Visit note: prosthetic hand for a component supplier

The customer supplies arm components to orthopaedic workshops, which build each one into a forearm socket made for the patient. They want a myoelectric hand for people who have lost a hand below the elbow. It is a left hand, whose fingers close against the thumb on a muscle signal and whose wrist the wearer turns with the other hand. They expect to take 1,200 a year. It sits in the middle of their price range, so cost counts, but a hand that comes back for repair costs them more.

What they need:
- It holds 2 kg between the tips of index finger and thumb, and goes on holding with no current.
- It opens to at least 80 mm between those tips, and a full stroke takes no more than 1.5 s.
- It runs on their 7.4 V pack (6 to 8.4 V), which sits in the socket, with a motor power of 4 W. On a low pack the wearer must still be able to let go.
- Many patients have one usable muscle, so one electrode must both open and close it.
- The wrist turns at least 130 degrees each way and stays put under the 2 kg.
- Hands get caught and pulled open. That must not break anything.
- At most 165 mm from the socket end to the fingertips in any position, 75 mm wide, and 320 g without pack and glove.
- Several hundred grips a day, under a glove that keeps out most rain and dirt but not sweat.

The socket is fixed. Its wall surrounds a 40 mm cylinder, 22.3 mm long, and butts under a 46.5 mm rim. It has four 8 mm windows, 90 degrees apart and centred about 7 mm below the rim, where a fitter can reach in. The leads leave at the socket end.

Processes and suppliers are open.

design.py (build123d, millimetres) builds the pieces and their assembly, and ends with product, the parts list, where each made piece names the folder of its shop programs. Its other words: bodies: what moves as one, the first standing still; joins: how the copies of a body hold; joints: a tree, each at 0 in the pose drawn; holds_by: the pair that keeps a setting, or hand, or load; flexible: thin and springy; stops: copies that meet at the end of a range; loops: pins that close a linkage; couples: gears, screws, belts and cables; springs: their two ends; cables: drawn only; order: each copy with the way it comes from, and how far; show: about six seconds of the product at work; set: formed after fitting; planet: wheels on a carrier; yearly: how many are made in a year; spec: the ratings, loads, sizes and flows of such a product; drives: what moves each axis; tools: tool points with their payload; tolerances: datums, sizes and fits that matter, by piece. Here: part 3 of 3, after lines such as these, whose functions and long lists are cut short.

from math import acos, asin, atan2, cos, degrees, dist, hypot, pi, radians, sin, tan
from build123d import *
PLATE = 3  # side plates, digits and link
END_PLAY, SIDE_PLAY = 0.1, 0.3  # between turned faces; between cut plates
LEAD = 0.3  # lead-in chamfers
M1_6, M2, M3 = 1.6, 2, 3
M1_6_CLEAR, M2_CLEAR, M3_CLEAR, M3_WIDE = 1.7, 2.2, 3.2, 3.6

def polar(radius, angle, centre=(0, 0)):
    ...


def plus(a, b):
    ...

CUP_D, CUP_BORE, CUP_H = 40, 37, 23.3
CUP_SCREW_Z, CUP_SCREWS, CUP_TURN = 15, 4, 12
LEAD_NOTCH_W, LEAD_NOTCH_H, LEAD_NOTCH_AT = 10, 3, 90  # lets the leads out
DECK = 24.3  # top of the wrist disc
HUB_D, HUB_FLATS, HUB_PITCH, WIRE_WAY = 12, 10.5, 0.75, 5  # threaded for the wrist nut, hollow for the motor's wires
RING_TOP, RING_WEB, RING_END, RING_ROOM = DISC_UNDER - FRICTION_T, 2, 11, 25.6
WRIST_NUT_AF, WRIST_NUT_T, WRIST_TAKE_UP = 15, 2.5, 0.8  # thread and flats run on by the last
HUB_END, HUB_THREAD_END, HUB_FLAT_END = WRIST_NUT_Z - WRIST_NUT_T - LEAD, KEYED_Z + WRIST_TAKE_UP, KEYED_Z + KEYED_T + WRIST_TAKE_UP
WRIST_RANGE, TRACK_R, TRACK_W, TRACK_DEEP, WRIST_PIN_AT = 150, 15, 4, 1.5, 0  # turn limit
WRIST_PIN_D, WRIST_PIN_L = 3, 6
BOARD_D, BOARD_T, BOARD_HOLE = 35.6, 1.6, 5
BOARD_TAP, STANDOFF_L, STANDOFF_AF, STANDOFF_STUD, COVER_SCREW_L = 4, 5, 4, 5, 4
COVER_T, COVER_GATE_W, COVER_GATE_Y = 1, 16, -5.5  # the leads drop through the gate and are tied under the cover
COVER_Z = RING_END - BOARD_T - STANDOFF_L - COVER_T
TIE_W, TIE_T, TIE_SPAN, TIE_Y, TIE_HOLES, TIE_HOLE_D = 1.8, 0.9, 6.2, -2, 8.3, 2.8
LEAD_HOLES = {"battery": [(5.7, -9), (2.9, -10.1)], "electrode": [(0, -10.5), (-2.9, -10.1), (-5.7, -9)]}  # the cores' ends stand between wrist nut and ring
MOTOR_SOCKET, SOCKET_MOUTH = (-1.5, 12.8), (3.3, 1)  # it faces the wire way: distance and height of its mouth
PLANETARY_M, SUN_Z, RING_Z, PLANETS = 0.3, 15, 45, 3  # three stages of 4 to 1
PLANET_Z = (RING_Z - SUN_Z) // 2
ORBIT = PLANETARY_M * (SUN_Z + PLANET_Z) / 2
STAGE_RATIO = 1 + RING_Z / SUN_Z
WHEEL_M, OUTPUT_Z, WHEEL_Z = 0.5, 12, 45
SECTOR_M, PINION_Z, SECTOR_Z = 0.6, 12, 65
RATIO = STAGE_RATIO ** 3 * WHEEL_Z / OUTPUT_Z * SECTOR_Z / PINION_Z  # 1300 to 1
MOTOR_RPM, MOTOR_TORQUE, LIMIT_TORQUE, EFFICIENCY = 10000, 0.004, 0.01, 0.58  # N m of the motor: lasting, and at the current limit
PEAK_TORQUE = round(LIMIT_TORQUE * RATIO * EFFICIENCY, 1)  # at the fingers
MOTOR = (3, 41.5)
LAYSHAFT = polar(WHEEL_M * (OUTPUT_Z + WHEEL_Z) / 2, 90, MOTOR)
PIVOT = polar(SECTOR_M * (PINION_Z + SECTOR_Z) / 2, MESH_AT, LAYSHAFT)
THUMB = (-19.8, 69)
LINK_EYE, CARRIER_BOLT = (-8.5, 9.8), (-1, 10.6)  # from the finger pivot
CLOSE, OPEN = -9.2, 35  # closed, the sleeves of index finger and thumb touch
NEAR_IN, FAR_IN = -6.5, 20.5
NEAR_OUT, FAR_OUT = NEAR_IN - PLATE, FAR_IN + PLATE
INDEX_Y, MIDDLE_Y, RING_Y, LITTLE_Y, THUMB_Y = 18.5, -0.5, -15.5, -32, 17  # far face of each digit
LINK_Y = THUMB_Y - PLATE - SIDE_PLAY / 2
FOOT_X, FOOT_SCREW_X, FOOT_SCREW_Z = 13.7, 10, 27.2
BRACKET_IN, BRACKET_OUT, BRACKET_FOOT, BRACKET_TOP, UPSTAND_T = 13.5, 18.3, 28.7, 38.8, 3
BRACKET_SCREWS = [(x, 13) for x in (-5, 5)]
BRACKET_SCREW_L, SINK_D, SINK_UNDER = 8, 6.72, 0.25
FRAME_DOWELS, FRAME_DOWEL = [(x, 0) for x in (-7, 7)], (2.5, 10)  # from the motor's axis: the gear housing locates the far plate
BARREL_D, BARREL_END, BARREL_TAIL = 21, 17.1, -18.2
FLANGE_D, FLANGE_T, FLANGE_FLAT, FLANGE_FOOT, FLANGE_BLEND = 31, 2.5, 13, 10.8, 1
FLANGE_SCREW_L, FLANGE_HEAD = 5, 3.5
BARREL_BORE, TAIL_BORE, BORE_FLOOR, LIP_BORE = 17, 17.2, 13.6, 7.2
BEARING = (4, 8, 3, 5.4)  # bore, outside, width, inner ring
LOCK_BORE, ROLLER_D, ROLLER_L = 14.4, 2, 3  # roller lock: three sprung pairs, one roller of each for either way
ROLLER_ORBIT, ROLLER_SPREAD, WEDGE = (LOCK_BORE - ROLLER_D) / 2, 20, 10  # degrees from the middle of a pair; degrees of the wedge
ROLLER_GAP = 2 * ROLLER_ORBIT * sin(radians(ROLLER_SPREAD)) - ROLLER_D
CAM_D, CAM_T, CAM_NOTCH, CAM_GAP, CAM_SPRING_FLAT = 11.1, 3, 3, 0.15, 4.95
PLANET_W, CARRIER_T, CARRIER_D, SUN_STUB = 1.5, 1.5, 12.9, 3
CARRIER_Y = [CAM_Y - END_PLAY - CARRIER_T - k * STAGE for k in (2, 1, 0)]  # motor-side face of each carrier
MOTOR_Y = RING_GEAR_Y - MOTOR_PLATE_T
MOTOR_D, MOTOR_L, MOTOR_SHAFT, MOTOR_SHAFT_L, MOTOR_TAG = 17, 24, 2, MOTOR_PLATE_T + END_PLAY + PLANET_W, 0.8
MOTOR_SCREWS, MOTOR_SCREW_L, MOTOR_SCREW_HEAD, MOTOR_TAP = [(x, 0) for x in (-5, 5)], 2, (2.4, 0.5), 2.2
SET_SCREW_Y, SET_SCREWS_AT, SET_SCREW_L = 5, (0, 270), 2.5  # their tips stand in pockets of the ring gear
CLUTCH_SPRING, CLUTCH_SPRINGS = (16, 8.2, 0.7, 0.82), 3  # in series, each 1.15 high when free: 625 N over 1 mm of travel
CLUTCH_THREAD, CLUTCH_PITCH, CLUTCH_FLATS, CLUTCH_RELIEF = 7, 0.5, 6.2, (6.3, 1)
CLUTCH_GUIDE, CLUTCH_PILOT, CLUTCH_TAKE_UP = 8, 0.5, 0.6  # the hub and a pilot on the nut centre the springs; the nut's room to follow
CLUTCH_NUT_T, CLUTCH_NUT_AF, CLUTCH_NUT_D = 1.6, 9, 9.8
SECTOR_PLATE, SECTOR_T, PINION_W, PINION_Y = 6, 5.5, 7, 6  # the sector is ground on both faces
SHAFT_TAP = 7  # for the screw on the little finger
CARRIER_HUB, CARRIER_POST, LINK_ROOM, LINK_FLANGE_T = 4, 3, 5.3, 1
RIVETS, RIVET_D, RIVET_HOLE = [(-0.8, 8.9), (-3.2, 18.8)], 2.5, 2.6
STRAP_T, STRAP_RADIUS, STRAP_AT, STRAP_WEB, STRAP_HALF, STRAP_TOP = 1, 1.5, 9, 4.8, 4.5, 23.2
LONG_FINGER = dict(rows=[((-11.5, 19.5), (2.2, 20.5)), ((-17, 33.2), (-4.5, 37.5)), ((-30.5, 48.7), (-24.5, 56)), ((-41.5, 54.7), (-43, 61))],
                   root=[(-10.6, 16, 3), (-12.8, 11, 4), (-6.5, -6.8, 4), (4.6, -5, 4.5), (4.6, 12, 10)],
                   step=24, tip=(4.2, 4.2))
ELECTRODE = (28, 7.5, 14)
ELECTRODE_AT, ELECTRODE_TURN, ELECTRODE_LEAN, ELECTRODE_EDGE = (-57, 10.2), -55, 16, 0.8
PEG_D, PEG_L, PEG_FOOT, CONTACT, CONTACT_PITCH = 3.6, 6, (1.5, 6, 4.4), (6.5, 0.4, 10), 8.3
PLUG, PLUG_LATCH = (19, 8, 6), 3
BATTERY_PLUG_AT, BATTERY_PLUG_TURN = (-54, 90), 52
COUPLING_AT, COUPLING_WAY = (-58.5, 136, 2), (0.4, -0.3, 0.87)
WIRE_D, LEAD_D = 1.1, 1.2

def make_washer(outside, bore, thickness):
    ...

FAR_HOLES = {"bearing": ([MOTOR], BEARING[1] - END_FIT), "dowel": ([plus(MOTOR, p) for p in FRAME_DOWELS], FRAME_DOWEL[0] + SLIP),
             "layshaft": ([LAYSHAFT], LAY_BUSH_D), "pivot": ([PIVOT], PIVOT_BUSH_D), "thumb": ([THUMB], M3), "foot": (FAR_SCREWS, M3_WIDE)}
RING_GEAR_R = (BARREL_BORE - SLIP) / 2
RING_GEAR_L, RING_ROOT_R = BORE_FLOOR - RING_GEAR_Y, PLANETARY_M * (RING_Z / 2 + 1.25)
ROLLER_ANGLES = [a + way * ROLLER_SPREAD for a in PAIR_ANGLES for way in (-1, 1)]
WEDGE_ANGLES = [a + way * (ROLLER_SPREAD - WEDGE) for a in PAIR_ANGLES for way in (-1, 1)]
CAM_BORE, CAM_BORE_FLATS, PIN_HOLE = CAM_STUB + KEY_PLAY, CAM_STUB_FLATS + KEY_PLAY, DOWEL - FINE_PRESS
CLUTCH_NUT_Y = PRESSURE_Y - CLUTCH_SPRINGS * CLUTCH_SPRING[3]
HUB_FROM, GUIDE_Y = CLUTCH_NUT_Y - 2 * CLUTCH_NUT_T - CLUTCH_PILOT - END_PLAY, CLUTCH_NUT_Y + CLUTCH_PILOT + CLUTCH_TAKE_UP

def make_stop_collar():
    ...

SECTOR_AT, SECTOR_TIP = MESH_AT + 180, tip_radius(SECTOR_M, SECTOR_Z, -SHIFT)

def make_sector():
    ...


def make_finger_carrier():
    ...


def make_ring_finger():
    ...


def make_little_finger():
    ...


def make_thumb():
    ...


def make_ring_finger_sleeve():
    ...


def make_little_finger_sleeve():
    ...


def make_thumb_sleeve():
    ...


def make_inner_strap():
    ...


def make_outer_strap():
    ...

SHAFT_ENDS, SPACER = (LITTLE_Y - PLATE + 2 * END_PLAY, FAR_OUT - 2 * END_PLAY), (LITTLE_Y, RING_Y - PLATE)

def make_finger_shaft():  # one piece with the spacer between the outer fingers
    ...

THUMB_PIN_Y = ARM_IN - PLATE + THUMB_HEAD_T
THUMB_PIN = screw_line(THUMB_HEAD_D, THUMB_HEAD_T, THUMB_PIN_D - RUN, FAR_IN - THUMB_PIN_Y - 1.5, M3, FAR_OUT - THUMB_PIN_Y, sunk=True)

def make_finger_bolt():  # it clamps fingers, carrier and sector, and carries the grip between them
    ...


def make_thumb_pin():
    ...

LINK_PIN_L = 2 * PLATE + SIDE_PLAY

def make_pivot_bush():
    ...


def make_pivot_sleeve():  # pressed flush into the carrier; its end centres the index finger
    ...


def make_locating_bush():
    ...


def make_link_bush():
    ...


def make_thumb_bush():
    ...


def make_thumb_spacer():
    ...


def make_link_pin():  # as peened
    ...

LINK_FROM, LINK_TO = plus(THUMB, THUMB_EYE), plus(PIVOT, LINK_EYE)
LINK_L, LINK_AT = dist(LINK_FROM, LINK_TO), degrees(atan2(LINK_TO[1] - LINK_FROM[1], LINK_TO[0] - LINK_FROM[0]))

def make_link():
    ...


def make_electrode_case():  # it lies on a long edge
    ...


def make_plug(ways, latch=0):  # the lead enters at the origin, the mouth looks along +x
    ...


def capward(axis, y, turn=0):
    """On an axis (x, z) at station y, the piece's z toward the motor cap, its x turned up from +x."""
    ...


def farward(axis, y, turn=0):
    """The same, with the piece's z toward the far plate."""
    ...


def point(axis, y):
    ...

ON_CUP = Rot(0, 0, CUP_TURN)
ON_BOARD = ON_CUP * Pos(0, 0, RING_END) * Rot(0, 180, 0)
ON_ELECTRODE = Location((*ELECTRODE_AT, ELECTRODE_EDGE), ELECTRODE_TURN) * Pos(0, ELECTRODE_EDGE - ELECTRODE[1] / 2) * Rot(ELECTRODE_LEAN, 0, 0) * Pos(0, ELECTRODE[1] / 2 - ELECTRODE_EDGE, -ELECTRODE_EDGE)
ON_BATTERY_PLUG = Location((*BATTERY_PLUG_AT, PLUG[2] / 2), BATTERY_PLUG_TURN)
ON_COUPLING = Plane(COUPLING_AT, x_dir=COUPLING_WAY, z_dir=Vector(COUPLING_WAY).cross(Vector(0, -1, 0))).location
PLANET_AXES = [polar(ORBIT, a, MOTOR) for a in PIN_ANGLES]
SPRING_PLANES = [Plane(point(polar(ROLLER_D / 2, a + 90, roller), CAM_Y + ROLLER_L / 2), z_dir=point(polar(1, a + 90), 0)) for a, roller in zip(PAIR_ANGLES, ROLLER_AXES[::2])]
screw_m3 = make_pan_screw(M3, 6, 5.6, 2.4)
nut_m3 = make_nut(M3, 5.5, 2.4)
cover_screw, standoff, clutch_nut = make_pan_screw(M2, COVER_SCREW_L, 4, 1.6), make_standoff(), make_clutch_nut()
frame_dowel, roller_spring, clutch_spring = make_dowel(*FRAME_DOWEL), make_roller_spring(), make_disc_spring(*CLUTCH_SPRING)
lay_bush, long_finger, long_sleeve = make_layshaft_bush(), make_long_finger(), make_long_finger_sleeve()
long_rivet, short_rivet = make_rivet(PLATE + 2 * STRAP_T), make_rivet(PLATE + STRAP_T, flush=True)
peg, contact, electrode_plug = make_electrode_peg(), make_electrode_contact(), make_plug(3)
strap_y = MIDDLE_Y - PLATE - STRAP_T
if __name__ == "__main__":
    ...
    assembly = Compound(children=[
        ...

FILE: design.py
        *[face(LAYSHAFT, CLUTCH_NUT_Y + k * CLUTCH_SPRING[3]) * clutch_spring for face, k in ((farward, 2), (capward, 2), (farward, 0))],  # Disc spring
        *[face(LAYSHAFT, CLUTCH_NUT_Y - k * CLUTCH_NUT_T) * clutch_nut for face, k in ((capward, 0), (farward, 2))],  # Clutch nut
        farward(LAYSHAFT, PINION_Y + END_PLAY) * make_stop_collar(),  # Stop collar-1
        capward(PIVOT, NEAR_IN) * make_locating_bush(),  # Locating bush-1
        farward(PIVOT, FAR_IN) * make_pivot_bush(),  # Pivot bush-1
        farward(PIVOT, MIDDLE_Y + SECTOR_T) * make_pivot_sleeve(),  # Pivot sleeve-1
        farward(PIVOT, 0, SECTOR_AT) * make_finger_shaft(),  # Finger shaft-1
        capward(PIVOT, MIDDLE_Y + SECTOR_T, SECTOR_AT) * make_sector(),  # Sector-1
        capward(PIVOT, INDEX_Y - PLATE) * make_finger_carrier(),  # Finger carrier-1
        *[capward(PIVOT, y) * long_finger for y in (INDEX_Y, MIDDLE_Y)],  # Long finger
        capward(PIVOT, RING_Y) * make_ring_finger(),  # Ring finger-1
        capward(PIVOT, LITTLE_Y) * make_little_finger(),  # Little finger-1
        capward(PIVOT, MIDDLE_Y - PLATE, STRAP_AT) * make_inner_strap(),  # Inner strap-1
        capward(PIVOT, RING_Y - PLATE, STRAP_AT) * make_outer_strap(),  # Outer strap-1
        *[capward(plus(PIVOT, p), RING_Y - PLATE - STRAP_T) * long_rivet for p in RIVETS],  # Long rivet
        *[farward(plus(PIVOT, p), LITTLE_Y + STRAP_T) * short_rivet for p in RIVETS],  # Short rivet
        capward(PIVOT, LITTLE_Y - PLATE) * screw_m3,  # Spacer screw-1
        *[farward(plus(PIVOT, p), INDEX_Y) * make_finger_bolt() for p in (LINK_EYE, CARRIER_BOLT)],  # Finger bolt
        *[capward(plus(PIVOT, p), strap_y) * make_washer(7, M3_CLEAR, 0.5) for p in (LINK_EYE, CARRIER_BOLT)],  # Finger washer
        *[capward(plus(PIVOT, p), strap_y - 0.5, 30) * nut_m3 for p in (LINK_EYE, CARRIER_BOLT)],  # Finger nut
        capward(LINK_TO, INDEX_Y - PLATE - LINK_FLANGE_T) * make_link_bush(),  # Link bush-1
        capward(LINK_FROM, LINK_Y, LINK_AT) * make_link(),  # Link-1
        capward(LINK_FROM, THUMB_Y - LINK_PIN_L) * make_link_pin(),  # Link pin-1
        capward(THUMB, THUMB_Y) * make_thumb(),  # Thumb-1
        farward(THUMB, 0) * make_thumb_bush(),  # Thumb bush-1
        capward(THUMB, THUMB_Y) * make_thumb_spacer(),  # Thumb spacer-1
        capward(THUMB, THUMB_PIN_Y, -50) * make_thumb_pin(),  # Thumb pin-1
        *[capward(PIVOT, y - PLATE / 2) * long_sleeve for y in (INDEX_Y, MIDDLE_Y)],  # Long finger sleeve
        capward(PIVOT, RING_Y - PLATE / 2) * make_ring_finger_sleeve(),  # Ring finger sleeve-1
        capward(PIVOT, LITTLE_Y - PLATE / 2) * make_little_finger_sleeve(),  # Little finger sleeve-1
        capward(THUMB, THUMB_Y - PLATE / 2) * make_thumb_sleeve(),  # Thumb sleeve-1
        ON_ELECTRODE * make_electrode_case(),  # Electrode-1
        *[ON_ELECTRODE * Pos(way * ELECTRODE[0] / 2, 0, ELECTRODE[2] / 2) * Rot(0, 90 * way, 0) * peg for way in (-1, 1)],  # Electrode peg
        *[ON_ELECTRODE * Pos(k * CONTACT_PITCH, -ELECTRODE[1] / 2, ELECTRODE[2] / 2) * contact for k in (-1, 0, 1)],  # Electrode contact
        ON_BATTERY_PLUG * make_plug(2, PLUG_LATCH),  # Battery plug-1
        ON_COUPLING * electrode_plug,  # Electrode plug-1
        ON_COUPLING * Pos(2 * PLUG[0], 0, 0) * Rot(0, 0, 180) * electrode_plug,  # Electrode plug-2
    ])


def made(name, material, finish, *threads, **more):
    return {name: {"folder": name.lower().replace(" ", "_"), "material": material, "finish": finish, **({"threads": list(threads)} if threads else {}), **more}}


def thread(male, d, pitch, start, end, axis=(0, 0)):
    return {"male": male, "d": d, "pitch": pitch, "from": [*axis, start], "to": [*axis, end]}


def copies(name, numbers):
    return [f"{name}-{n}" for n in numbers]


def put(names, way=None, travel=30, **more):
    step = {"put": [names] if isinstance(names, str) else names}
    return {**step, **({"from": list(way), "travel": travel} if way else {}), **more}


def hinge(name, on, axis, y, **more):
    return {"name": name, "type": "hinge", "on": on, "moves": name, "at": point(axis, y), "axis": [0, 1, 0], **more}


def at(place, *xyz):
    return list((place * Pos(*xyz)).position)


def strands(count, d, finish, route, holes=()):
    """A flat lead of that many cores side by side; route: (body, point, direction); each core may start in its hole of the board."""
    side = lambda way: Vector(way).cross(Vector(0.001, 0, 1)).normalized()
    starts = [[["socket", at(ON_BOARD, *hole, BOARD_T), list(DOWN)]] for hole in holes] or [[]] * count
    return [{"d": d, "finish": finish, "through": start + [[body, list(Vector(p) + side(way) * d * (k - (count - 1) / 2)), list(way)] for body, p, way in route]}
            for k, start in enumerate(starts)]


ALU, SHEET_ALU, CASE_STEEL, ALLOY_STEEL = "aluminium 6061-T6", "aluminium 5052-H32", "case-hardening steel 16MnCr5", "alloy steel 42CrMo4"
STAINLESS, HARD_STAINLESS, BRONZE, BRASS, ACETAL = "stainless steel 303", "stainless steel 420", "phosphor bronze", "brass C360", "acetal (POM)"
MOTOR_NAME = "brushed coreless DC motor 17 x 24, 7.4 V 4 W, 10000 rpm, 4 mNm lasting, 10 mNm at 1.5 A"
ELECTRODE_NAME = "myoelectric electrode with amplifier, 28 x 14 x 7.5, 7.4 V 1 mA"
ROLLER_NAME = "bearing roller 2 x 3, 60 HRC, diameter class 0/-0.002"  # the planet pins' fit and the lock's wedge need this class
CAPWARD, FARWARD, UP, DOWN = (0, -1, 0), (0, 1, 0), (0, 0, 1), (0, 0, -1)
CARRIERS = ["first carrier", "second carrier", "output"]
SUNS = [("rotor", "Motor pinion-1"), ("first carrier", "Sun-1"), ("second carrier", "Sun-2")]
STAGES = [range(1 + PLANETS * k, 1 + PLANETS * (k + 1)) for k in range(3)]
ROLLERS = range(1, 1 + len(ROLLER_ANGLES))
LEAD_OUT = CUP_TURN + LEAD_NOTCH_AT
MOTOR_PLUG = at(ON_BOARD, MOTOR_SOCKET[0], MOTOR_SOCKET[1] - SOCKET_MOUTH[0], BOARD_T + SOCKET_MOUTH[1])
OUTWARD = (*polar(1, LEAD_OUT), 0)


def through_cup(x):
    """A lead's way from the cover's gate, under the tie and out by the cup's notch."""
    tied = COVER_Z - LEAD_D / 2
    return [("socket", at(ON_CUP, x, y, z), OUTWARD) for y, z in ((COVER_GATE_Y + 1, tied), (TIE_Y + TIE_W, tied), (CUP_D / 2, LEAD_D))]


product = {
    "name": "Myoelectric prosthetic hand",
    "yearly": 1200,
    "pieces": {
        **made("Wrist cup", ALU, "aluminium"), **made("Wrist ring", ALU, "aluminium"), **made("Wrist disc", ALU, "aluminium", thread(True, HUB_D, HUB_PITCH, HUB_END, HUB_THREAD_END)),
        **made("Wrist bush", ACETAL, "white plastic"), **made("Friction washer", ACETAL, "white plastic"), **made("Keyed washer", "stainless steel 304", "stainless steel"),
        **made("Wrist nut", BRASS, "brass", thread(False, HUB_D, HUB_PITCH, 0, WRIST_NUT_T)),
        **made("Control board", "FR4", "green plastic"), **made("Board cover", ACETAL, "black plastic"), **made("Plate bracket", ALU, "aluminium"),
        **made("Near plate", SHEET_ALU, "aluminium"), **made("Far plate", SHEET_ALU, "dark grey anodised aluminium", thread(False, M3, 0.5, 0, PLATE, THUMB)),
        **made("Gear housing", ALU, "aluminium"), **made("Motor cap", "PP", "#8a8684 plastic"),
        **made("Ring gear", CASE_STEEL, "steel"), **made("Motor plate", ALLOY_STEEL, "steel"), **made("Planet", CASE_STEEL, "steel"), **made("Sun", CASE_STEEL, "steel"),
        **made("Motor pinion", ALLOY_STEEL, "steel"), **made("Planet carrier", ALLOY_STEEL, "steel"), **made("Lock carrier", ALLOY_STEEL, "steel"),
        **made("Lock cam", "bearing steel 100Cr6", "steel"), **made("Roller spring", "spring steel", "steel"),
        # Zinc is tumbled on cold, 0.005 thick; shaft seats, bores and the clutch's rubbing faces are finished after it.
        **made("Output shaft", CASE_STEEL, "zinc steel"), **made("Layshaft", CASE_STEEL, "zinc steel"),
        **made("Clutch hub", BRONZE, "bronze", thread(True, CLUTCH_THREAD, CLUTCH_PITCH, HUB_FROM, GUIDE_Y - CLUTCH_RELIEF[1])),
        **made("Clutch nut", "steel C45", "zinc steel", thread(False, CLUTCH_THREAD, CLUTCH_PITCH, -CLUTCH_PILOT, CLUTCH_NUT_T)),
        **made("Clutch wheel", CASE_STEEL, "zinc steel"), **made("Pressure plate", BRONZE, "#2b2622 bronze"),
        **made("Stop collar", ALLOY_STEEL, "zinc steel"), **made("Sector", CASE_STEEL, "zinc steel"),
        **made("Layshaft bush", BRONZE, "bronze"), **made("Pivot bush", BRONZE, "bronze"), **made("Locating bush", BRONZE, "bronze"),
        **made("Pivot sleeve", STAINLESS, "stainless steel"),
        **made("Finger shaft", HARD_STAINLESS, "stainless steel", thread(False, M3, 0.5, SHAFT_ENDS[0], SHAFT_ENDS[0] + SHAFT_TAP)),
        **made("Finger carrier", "aluminium 7075-T6", "#1e1e20 anodised"), **made("Finger bolt", STAINLESS, "stainless steel"),
        **made("Long finger", ALU, "aluminium"), **made("Ring finger", ALU, "aluminium"), **made("Little finger", ALU, "aluminium"), **made("Thumb", ALU, "aluminium"),
        **made("Inner strap", HARD_STAINLESS, "stainless steel"), **made("Outer strap", HARD_STAINLESS, "stainless steel"),
        **made("Link", "steel C45", "zinc steel"),
        **made("Link bush", BRONZE, "bronze"), **made("Link pin", "cold-heading steel C10C", "zinc steel", set=True),
        **made("Thumb bush", BRASS, "brass"), **made("Thumb spacer", STAINLESS, "stainless steel"), **made("Thumb pin", HARD_STAINLESS, "stainless steel", thread(True, M3, 0.5, *[z for _, z in THUMB_PIN[0:3:2]])),
        **made("Long finger sleeve", "silicone", "clear"), **made("Ring finger sleeve", "silicone", "clear"),
        **made("Little finger sleeve", "silicone", "clear"), **made("Thumb sleeve", "silicone", "clear"),
        # All screws, the finger nuts, the wrist nut and the thumb pin go in with medium thread lock.
        "Cup screw": {"bought": "ISO7045 M3x6", "finish": "stainless steel"},
        "Plate screw": {"bought": "ISO7045 M3x6", "finish": "stainless steel"},
        "Spacer screw": {"bought": "ISO7045 M3x6", "finish": "stainless steel"},
        "Cover screw": {"bought": f"ISO7045 M2x{COVER_SCREW_L}", "finish": "stainless steel"},
        "Standoff": {"bought": "hexagon standoff M2, male and female, 5 long, 4 across flats", "finish": "brass", "material": BRASS, "grams": 0.6,
                     "threads": [thread(True, M2, 0.4, 0, -STANDOFF_STUD), thread(False, M2, 0.4, STANDOFF_L, STANDOFF_L - COVER_SCREW_L)]},
        "Cable tie": {"bought": "miniature cable tie 1.8 x 70, cut off", "finish": "white plastic", "material": "PA6", "grams": 0.1, "flexible": True},
        "Bracket screw": {"bought": f"ISO10642 M3x{BRACKET_SCREW_L}", "finish": "stainless steel"},
        "Flange screw": {"bought": "countersunk cross-head precision screw M2x5, head 3.5", "finish": "stainless steel", "material": "stainless steel 304", "grams": 0.15,
                         "threads": [thread(True, M2, 0.4, -1, -FLANGE_SCREW_L)]},
        "Motor screw": {"bought": "pan cross-head precision screw M1.6x2, head 2.4 x 0.5", "finish": "stainless steel", "material": "stainless steel 304", "grams": 0.05,
                        "threads": [thread(True, M1_6, 0.35, 0, -MOTOR_SCREW_L)]},
        "Ring set screw": {"bought": f"ISO4026 M2x{SET_SCREW_L}"},
        "Finger washer": {"bought": "ISO7089 M3", "finish": "stainless steel"},
        "Finger nut": {"bought": "ISO4032 M3", "finish": "stainless steel"},
        "Disc spring": {"bought": "disc spring DIN 2093 16 x 8.2 x 0.7, 1.15 high, 625 N as fitted", "finish": "zinc steel", "material": "spring steel", "grams": 0.8},
        "Wrist spring": {"bought": "disc spring DIN 2093 C 25 x 12.2 x 0.7, 560 N as fitted", "finish": "zinc steel", "material": "spring steel", "grams": 2.05},
        "Wrist stop pin": {"bought": f"ISO2338 {WRIST_PIN_D}x{WRIST_PIN_L}", "finish": "stainless steel"},
        "Frame dowel": {"bought": f"ISO2338 {FRAME_DOWEL[0]}x{FRAME_DOWEL[1]}", "finish": "stainless steel"},
        "Planet pin": {"bought": ROLLER_NAME, "finish": "steel", "material": "bearing steel 100Cr6", "grams": 0.07},
        "Drive pin": {"bought": "hardened dowel ISO 8734 2 x 5, 60 HRC", "finish": "steel", "material": "bearing steel 100Cr6", "grams": 0.12},
        "Lock roller": {"bought": ROLLER_NAME, "finish": "steel", "material": "bearing steel 100Cr6", "grams": 0.07},
        # The rivets are bought with one head and set in place.
        "Long rivet": {"bought": "solid copper rivet 2.5 x 7, flat head", "finish": "copper", "material": "copper", "grams": 0.4, "set": True},
        "Short rivet": {"bought": "solid copper rivet 2.5 x 4.5, flat head", "finish": "copper", "material": "copper", "grams": 0.3, "set": True},
        **{f"{name} bearing {ring} ring": {"bought": f"{kind}, 4 x 8 x 3, clearance MC5", "finish": "steel", "material": "bearing steel 100Cr6", "grams": 0.3}
           for name, kind in (("Main", "ball bearing MR84ZZ"), ("End", "flanged ball bearing MF84ZZ")) for ring in ("outer", "inner")},
        "Motor": {"bought": MOTOR_NAME, "finish": "steel", "material": "mild steel S235", "grams": 22,
                  "threads": [thread(False, M1_6, 0.35, 0, -MOTOR_TAP, place) for place in MOTOR_SCREWS]},
        "Motor rotor": {"bought": MOTOR_NAME, "finish": "copper", "material": "copper", "grams": 5},
        "Electrode": {"bought": ELECTRODE_NAME, "finish": "#b07c5e plastic", "material": "ABS", "grams": 4},
        "Electrode peg": {"bought": ELECTRODE_NAME, "finish": "black plastic", "material": "ABS", "grams": 0.1},
        "Electrode contact": {"bought": ELECTRODE_NAME, "finish": "stainless steel", "material": "titanium grade 2", "grams": 0.2},
        "Battery plug": {"bought": "keyed wire-to-wire plug, 2 ways, 3 A", "finish": "white plastic", "material": "PA6", "grams": 0.7},
        "Electrode plug": {"bought": "keyed wire-to-wire plug and socket, 3 ways, 3 A", "finish": "white plastic", "material": "PA6", "grams": 0.7},
    },
    # The lock carrier and its rollers have a few degrees of lost motion on the cam, the clutch wheel slips under overload, and the stop collar
    # and friction washer are free to turn; each is listed with the body that it normally moves with
    "bodies": {
        "socket": ["Wrist cup-1"],
        "palm": ["Wrist disc-1", "Wrist stop pin-1", "Wrist bush-1", "Wrist nut-1", "Wrist spring-1", "Keyed washer-1", "Friction washer-1", "Plate bracket-1",
                 "Near plate-1", "Far plate-1", *copies("Plate screw", range(1, 5)), "Gear housing-1", *copies("Flange screw", range(1, 5)),
                 "Main bearing outer ring-1", "End bearing outer ring-1", "Ring gear-1", "Motor plate-1", "Motor-1", "Motor cap-1", "Thumb bush-1", "Thumb pin-1",
                 "Locating bush-1", "Pivot bush-1", *[c for name in ("Bracket screw", "Frame dowel", "Motor screw", "Ring set screw", "Layshaft bush") for c in copies(name, (1, 2))]],
        "rotor": ["Motor rotor-1", "Motor pinion-1"],
        **{CARRIERS[k]: [f"Planet carrier-{k + 1}", f"Sun-{k + 1}", *copies("Planet pin", STAGES[k])] for k in (0, 1)},
        "output": ["Output shaft-1", "Main bearing inner ring-1", "End bearing inner ring-1", "Lock cam-1", "Lock carrier-1",
                   *copies("Drive pin", STAGES[0]), *copies("Lock roller", ROLLERS), *copies("Roller spring", STAGES[0])],
        **{f"planet {n}": [f"Planet-{n}"] for stage in STAGES for n in stage},
        "layshaft": ["Layshaft-1", "Clutch hub-1", "Clutch wheel-1", "Pressure plate-1", *copies("Disc spring", (1, 2, 3)), *copies("Clutch nut", (1, 2)), "Stop collar-1"],
        "fingers": ["Sector-1", "Finger carrier-1", "Finger shaft-1", "Pivot sleeve-1", *copies("Long finger", (1, 2)), "Ring finger-1", "Little finger-1",
                    "Inner strap-1", "Outer strap-1", "Spacer screw-1", "Link bush-1", "Ring finger sleeve-1", "Little finger sleeve-1",
                    *[c for name in ("Long rivet", "Short rivet", "Finger bolt", "Finger washer", "Finger nut", "Long finger sleeve") for c in copies(name, (1, 2))]],
        "link": ["Link-1"],
        "thumb": ["Thumb-1", "Thumb spacer-1", "Link pin-1", "Thumb sleeve-1"],
    },
    # The glue is an anaerobic retaining compound. The cable tie is closed by its own ratchet, not knotted
    "joins": [["Motor cap-1", "Gear housing-1", "snap"], ["Motor pinion-1", "Motor rotor-1", "glue"], ["Clutch hub-1", "Layshaft-1", "glue"],
              ["Link pin-1", "Thumb-1", "stake"], ["Cable tie-1", "Board cover-1", "tie"],
              *[[f"{rivet} rivet-{k}", piece, "stake"] for rivet, piece in (("Long", "Inner strap-1"), ("Short", "Little finger-1")) for k in (1, 2)]] + [[a, b, "press"] for a, b in [
        ("Wrist stop pin-1", "Wrist disc-1"), ("Frame dowel-1", "Gear housing-1"), ("Frame dowel-2", "Gear housing-1"),
        ("Layshaft bush-1", "Near plate-1"), ("Layshaft bush-2", "Far plate-1"), ("Locating bush-1", "Near plate-1"), ("Pivot bush-1", "Far plate-1"),
        ("Main bearing outer ring-1", "Gear housing-1"), ("End bearing outer ring-1", "Far plate-1"), ("Main bearing inner ring-1", "Output shaft-1"),
        ("Thumb spacer-1", "Thumb-1"), ("Motor plate-1", "Ring gear-1"), ("Pivot sleeve-1", "Finger carrier-1"),
        ("Finger shaft-1", "Ring finger-1"), ("Finger shaft-1", "Little finger-1"),
        *[(f"Sun-{k}", f"Planet carrier-{k}") for k in (1, 2)], *[(f"Drive pin-{n}", "Lock carrier-1") for n in STAGES[0]],
        *[(f"Planet pin-{n}", f"Planet carrier-{k + 1}") for k in (0, 1) for n in STAGES[k]]]],
    "joints": [
        {"name": "wrist", "type": "hinge", "on": "socket", "moves": "palm", "at": [0, 0, RING_TOP], "axis": [0, 0, 1], "range": [-WRIST_RANGE, WRIST_RANGE],
         "holds_by": ["Wrist bush-1", "Wrist ring-1"]},
        hinge("fingers", "palm", PIVOT, MIDDLE_Y, range=[CLOSE, OPEN]),
        hinge("thumb", "palm", THUMB, THUMB_Y - PLATE / 2),
        hinge("link", "fingers", LINK_TO, LINK_Y - PLATE / 2),
        hinge("layshaft", "palm", LAYSHAFT, PINION_Y),
        hinge("rotor", "palm", MOTOR, MOTOR_Y),
        *[hinge(name, "palm", MOTOR, y + CARRIER_T / 2) for name, y in zip(CARRIERS, CARRIER_Y)],
        *[hinge(f"planet {n}", name, axis, y - PLANET_W / 2) for name, y, stage in zip(CARRIERS, CARRIER_Y, STAGES) for n, axis in zip(stage, PLANET_AXES)],
    ],
    "loops": [{"between": ["link", "thumb"], "at": point(LINK_FROM, LINK_Y), "axis": [0, 1, 0]}],
    "stops": [{"joint": "fingers", "at": OPEN, "between": ["Finger carrier-1", "Stop collar-1"]},
              {"joint": "fingers", "at": CLOSE, "between": ["Long finger sleeve-1", "Thumb sleeve-1"]},
              *[{"joint": "wrist", "at": way * WRIST_RANGE, "between": ["Wrist stop pin-1", "Wrist ring-1"]} for way in (-1, 1)]],
    "couples": [
        {"follows": "layshaft", "drive": "fingers", "ratio": -SECTOR_Z / PINION_Z, "between": ["Layshaft-1", "Sector-1"]},
        {"follows": "output", "drive": "layshaft", "ratio": -WHEEL_Z / OUTPUT_Z, "between": ["Output shaft-1", "Clutch wheel-1"]},
        *[couple for k in (2, 1, 0) for couple in (
            *[{"follows": f"planet {n}", "drive": CARRIERS[k], "ratio": -RING_Z / PLANET_Z, "between": [f"Planet-{n}", "Ring gear-1"], "planet": True} for n in STAGES[k]],
            {"follows": SUNS[k][0], "drive": CARRIERS[k], "ratio": STAGE_RATIO, "between": [SUNS[k][1], f"Planet-{STAGES[k][0]}"], "planet": True})],
    ],
    "springs": [{"copy": f"Roller spring-{k + 1}", "from": ["output", list(plane.origin)], "to": ["output", at(plane.location, 0, 0, ROLLER_GAP)]}
                for k, plane in enumerate(SPRING_PLANES)],
    # The bridge's limit on the mean current sets the peak; the clutch slips a quarter to two thirds above it, when the hand is forced. The speed is that with no load.
    # There is no switched brake: the roller lock has to hold the grip without current, and its margin for that is still too thin
    "drives": [{"joint": "fingers", "by": ["Motor-1", "Motor rotor-1"], "rated": round(MOTOR_TORQUE * RATIO * EFFICIENCY, 1), "peak": PEAK_TORQUE,
                "speed": round(6 * MOTOR_RPM / RATIO), "brake": True}],
    "tools": [{"on": "Long finger sleeve-1", "at": point(plus(PIVOT, LONG_FINGER["rows"][-1][0]), INDEX_Y - PLATE / 2), "payload_kg": 2}],

    # Rails: 6 to 8.4 V, 2.2 A at stall (chopped to a mean of 1.5 at any charge, fused at 2), from the protected 750 mAh pack and its switch in the forearm socket, by the battery plug
    #        and its two-core lead (26 AWG) to J1 and J2; 3.3 V, 5 mA, from the board's regulator, for the controller.
    # Motor: bridge U2, from the latched socket J3 by the two orange wires (26 AWG), through the board, the wrist's hub and the cap's notch.
    # Electrode: 7.4 V, ground and signal, from J4 to J6 by the three-core lead and its plugs; the signal goes to the controller's converter.
    # The controller cuts the motor at stall, and after 2 s of running without a stall (a stroke takes 1), so a slipping clutch isn't ground.
    # Before each stroke it reads the pack through R7; on a low pack it still opens the hand, but closes it no more.
    "cables": [
        *strands(2, WIRE_D, "#c8561e plastic", [
            ("palm", (MOTOR[0], MOTOR_Y - MOTOR_L - 0.6, MOTOR[1] - 0.3), (0, 0.01, -1)), ("palm", (1.3, -24.6, 31.5), (0, 0.05, -1)), ("palm", (1, -20.5, 26.3), (0, 1, -0.1)),
            ("palm", (1, NEAR_IN, 26), (0, 1, 0)), ("palm", (0, 0, 22.5), (0, 0.05, -1)), ("socket", (0, 0, RING_END + 1), (0, 0.01, -1)),
            ("socket", at(ON_BOARD, MOTOR_SOCKET[0] / 2, 4.5, BOARD_T + 1.6), OUTWARD), ("socket", MOTOR_PLUG, OUTWARD)]),
        *strands(2, LEAD_D, "#8d8d8f plastic", [
            *through_cup(-1.5 * LEAD_D),
            ("socket", (-18, 33, 1), (-1, -0.1, 0)), ("socket", (-40, 28.5, 1), (-1, 0.1, 0)), ("socket", (-61, 50, 1), (-0.4, 1, 0)), ("socket", (-62, 73, 2), (0.3, 1, 0)),
            ("socket", at(ON_BATTERY_PLUG, 0, 0, 0), (*polar(1, BATTERY_PLUG_TURN), 0))], LEAD_HOLES["battery"]),
        *strands(3, LEAD_D, "#8d8d8f plastic", [
            *through_cup(LEAD_D),
            ("socket", (-7, 47, 1), (-0.3, 1, 0)), ("socket", (-28, 55, 1), (-1, 0, 0)), ("socket", (-50, 65, 1), (-0.7, 1, 0)), ("socket", (-60, 105, 1), (-0.1, 1, 0)),
            ("socket", COUPLING_AT, (0.2, 1, 0.4))], LEAD_HOLES["electrode"]),
        *strands(3, LEAD_D, "#8d8d8f plastic", [
            ("socket", at(ON_COUPLING, 2 * PLUG[0], 0, 0), COUPLING_WAY), ("socket", (-18, 116, 58), (1, -0.3, 0.3)), ("socket", (18, 98, 36), (0.4, -0.4, -1)),
            ("socket", (-5, 70, 3), (-1, -0.1, 0)), ("socket", (-36, 56, 4), (-1, -0.8, 0)), ("socket", (-58, 33, 6), (-0.5, -1, 0.1)),
            ("socket", at(ON_ELECTRODE, -ELECTRODE[0] / 2, 2.6, 3.5), (*polar(1, ELECTRODE_TURN), 0))]),
    ],
    # Grease, put on as each group is built: a light PAO grease, NLGI 1, without EP additives or solids (friction 0.1 to 0.13) in lock, planet stages and
    # clutch; a water-resistant PAO grease with PTFE, NLGI 2, on the open teeth, bushes, pivots and wrist faces. Bonds have cured before any grease comes near.
    "order": [
        put("Wrist disc-1"), put("Wrist stop pin-1", DOWN, 10), put("Plate bracket-1", UP), put(copies("Bracket screw", (1, 2)), DOWN, 20),
        {"group": "near side", "steps": [put("Near plate-1"), put(["Layshaft bush-1", "Locating bush-1"], FARWARD, 10)]},
        put("@near side", UP), put(copies("Plate screw", (1, 2)), CAPWARD, 15),
        *[{"group": CARRIERS[k], "steps": [put(f"Planet carrier-{k + 1}"), put(f"Sun-{k + 1}", FARWARD, 10), put(copies("Planet pin", STAGES[k]), CAPWARD, 10),
                                           put(copies("Planet", STAGES[k]), CAPWARD, 10)]} for k in (0, 1)],
        {"group": "third carrier", "steps": [put("Lock carrier-1"), put(copies("Drive pin", STAGES[0]), CAPWARD, 10), put(copies("Planet", STAGES[2]), CAPWARD, 10)]},
        {"group": "ring", "steps": [put("Ring gear-1"), put("Motor plate-1", CAPWARD, 10)]},
        # The gearhead is built mouth upward, in plain view, and the housing is lowered over it.
        {"group": "gearhead", "steps": [
            put(["Motor-1", "Motor rotor-1"]), put("Motor pinion-1", FARWARD, 10), put("@ring", FARWARD, 10), put(copies("Motor screw", (1, 2)), FARWARD, 20),
            put("@first carrier", FARWARD, 20), put("@second carrier", FARWARD, 20), put("@third carrier", FARWARD, 20), put("Lock cam-1", FARWARD, 10),
            put(copies("Lock roller", ROLLERS), FARWARD, 10), put(copies("Roller spring", STAGES[0]), FARWARD, 10)]},
        {"group": "gearmotor", "steps": [
            put("Gear housing-1"), put(copies("Frame dowel", (1, 2)), FARWARD, 10), put(["Main bearing outer ring-1", "Main bearing inner ring-1"], CAPWARD, 45),
            put("Output shaft-1", FARWARD, 20), put("@gearhead", CAPWARD, 45),
            *[put(f"Ring set screw-{k + 1}", point(polar(1, a), 0), 10) for k, a in enumerate(SET_SCREWS_AT)]]},
        put("@gearmotor", CAPWARD, 50), put(copies("Flange screw", range(1, 5)), CAPWARD, 25),
        # The clutch is run in, set and tried for its torque before it is bonded on the layshaft.
        {"group": "clutch", "steps": [put("Clutch hub-1"), *[put(c, CAPWARD, 15) for c in (
            "Clutch wheel-1", "Pressure plate-1", *copies("Disc spring", (1, 2, 3)), *copies("Clutch nut", (1, 2)))]]},
        {"group": "layshaft", "steps": [put("Layshaft-1"), put("Stop collar-1", FARWARD, 25), put("@clutch", FARWARD, 20)]},
        # A fixture clocks both outer fingers to the shaft's hexagon by their rivet holes while they are pressed on.
        {"group": "outer fingers", "steps": [
            put("Finger shaft-1"), put("Ring finger-1", FARWARD, 50), put("Inner strap-1", UP, 30), put("Outer strap-1", UP, 30),
            put(copies("Long rivet", (1, 2)), CAPWARD, 8), put("Little finger-1", CAPWARD, 10), put(copies("Short rivet", (1, 2)), FARWARD, 6), put("Spacer screw-1", CAPWARD, 15)]},
        {"group": "finger carrier", "steps": [put("Finger carrier-1"), put("Pivot sleeve-1", CAPWARD, 20)]},
        {"group": "thumb", "steps": [put("Thumb-1"), put("Thumb spacer-1", FARWARD, 10), put("Link-1", CAPWARD, 10), put("Link pin-1", CAPWARD, 15), put("Thumb bush-1", CAPWARD, 15)]},
        # The frame lies on its near side, and the other digits are stacked on the shaft.
        put("@outer fingers", CAPWARD, 45),
        *[put(c, FARWARD, 35) for c in ("Long finger-2", "Sector-1", "@finger carrier", "@thumb", "Link bush-1", "Long finger-1", copies("Finger bolt", (1, 2)))],
        *[put(f"{name}-{k}", path=[[0, -5, 0], [way * 20, 0, 0]]) for k, way in ((2, 1), (1, -1)) for name in ("Finger washer", "Finger nut")],
        put("@layshaft", FARWARD, 40),
        {"group": "far side", "steps": [put("Far plate-1"), put(["Layshaft bush-2", "Pivot bush-1"], CAPWARD, 15),
                                        put(["End bearing outer ring-1", "End bearing inner ring-1"], CAPWARD, 10)]},
        # Dowels, finger shaft and thumb pin place the far plate; then its screws go in, and the finger bolts are drawn tight from their heads.
        put("@far side", FARWARD, 20), put("Thumb pin-1", CAPWARD, 25), put(copies("Plate screw", (3, 4)), FARWARD, 15),
        put("Motor cap-1", CAPWARD, 15),
        *[put(c, DOWN, 20) for c in ("Wrist bush-1", "Wrist ring-1", "Friction washer-1", "Keyed washer-1", "Wrist spring-1", "Wrist nut-1", "Control board-1")],
        # The board comes lacquered, with its two leads soldered in. The motor's wires are drawn through hub and board, and their crimps pushed into the plug, before the cover goes on.
        put(copies("Standoff", (1, 2)), DOWN, 15), put("Board cover-1", DOWN, 15), put(copies("Cover screw", (1, 2)), DOWN, 15), put("Cable tie-1", in_place="tied"),
        put("Wrist cup-1", DOWN, 30),
        *[put(f"Cup screw-{k + 1}", (*polar(1, CUP_TURN + k * 360 / CUP_SCREWS), 0), 15) for k in range(CUP_SCREWS)],
        # The sleeves are stretched over the digits and hold by their own tension, not threaded on loose
        *[put(f"{name} sleeve-{k}", along=f"{name}-{k}") for name, k in (("Long finger", 1), ("Long finger", 2), ("Ring finger", 1), ("Little finger", 1), ("Thumb", 1))],
        put("Battery plug-1", UP, 20), put("Electrode plug-1", UP, 20), put("Electrode plug-2", COUPLING_WAY, 20),
        put(["Electrode-1", *copies("Electrode peg", (1, 2)), *copies("Electrode contact", (1, 2, 3))], UP, 30),
    ],
    "show": [{"move": {"fingers": OPEN}, "seconds": 1.2}, {"move": {"wrist": 70}, "seconds": 1}, {"move": {"fingers": CLOSE}, "seconds": 1.4},
             {"move": {"wrist": -90}, "seconds": 1.5}, {"move": {"wrist": 0, "fingers": 0}, "seconds": 1}],
    "tolerances": {
        "Near plate": {"general": "ISO 2768-mK", "datums": [[0, FOOT_SCREW_Z + 2, 0], [*MOTOR, PLATE / 2], [*PIVOT, PLATE / 2]],
                       "features": [{"at": [*axis, PLATE / 2], "position": 0.05} for axis in (MOTOR, LAYSHAFT, PIVOT)]},
        "Far plate": {"general": "ISO 2768-mK", "datums": [[-10, 50, PLATE], [*MOTOR, PLATE / 2], [*PIVOT, PLATE / 2]],
                      "features": [{"at": [*axis, PLATE / 2], "position": 0.05} for axis in (MOTOR, LAYSHAFT, PIVOT)]
                      + [{"at": [*axis, PLATE / 2], "position": 0.02} for axis in FAR_HOLES["dowel"][0]]},
        "Gear housing": {"general": "ISO 2768-mK", "datums": [[0, -FLANGE_FLAT, NEAR_OUT], [0, 0, BORE_FLOOR + BEARING[2] / 2]],
                         "features": [{"at": [*place, BARREL_END - 1], "position": 0.02} for place in FRAME_DOWELS]},
        "Ring gear": {"general": "ISO 2768-mK", "datums": [[RING_GEAR_R - 2 * LEAD, 0, RING_GEAR_L], [-RING_GEAR_R, 0, RING_GEAR_L / 2]],
                      "features": [{"at": [LOCK_BORE / 2, 0, RING_GEAR_L - CAM_T / 2], "size": "H5", "ra": 0.4}]},
        "Lock cam": {"general": "ISO 2768-mK", "datums": [[0, ORBIT - 1, 0], [0, CAM_BORE / 2, CAM_T / 2]],
                     "features": [{"at": [*polar(-ROLLER_D / 2, flat, polar(ROLLER_ORBIT, roller)), CAM_T / 2], "place": 0.005, "ra": 0.4}
                                  for flat, roller in zip(WEDGE_ANGLES, ROLLER_ANGLES)]},
        "Sector": {"general": "ISO 2768-mK", "datums": [[SECTOR_TIP / 2, 0, 0]], "features": [{"at": [SECTOR_TIP / 2, 0, SECTOR_T], "place": 0.05}]},
        # With the near plate's thickness, these hold the gap between the side plates within 0.25, and leave the layshaft its end play.
        "Wrist disc": {"general": "ISO 2768-mK", "datums": [[0, WIRE_WAY, DECK], [FOOT_X - 1, NEAR_OUT, FOOT_SCREW_Z], [0, 0, RING_TOP]],
                       "features": [{"at": [*place, DECK - 0.5], "position": 0.1} for place in BRACKET_SCREWS]},
        "Plate bracket": {"general": "ISO 2768-mK", "datums": [[0, BRACKET_IN, DECK], [0, FAR_IN, BRACKET_FOOT + 2], [FOOT_X, FAR_IN - 1, BRACKET_FOOT + 4]],
                          "features": [{"at": [*place, DECK + 2], "position": 0.1} for place in BRACKET_SCREWS]},
    },
    "spec": {"grams": 280, "volts": 7.4, "watts": 4, "loads": [{"joint": "fingers", "newton_metres": PEAK_TORQUE}]},
}
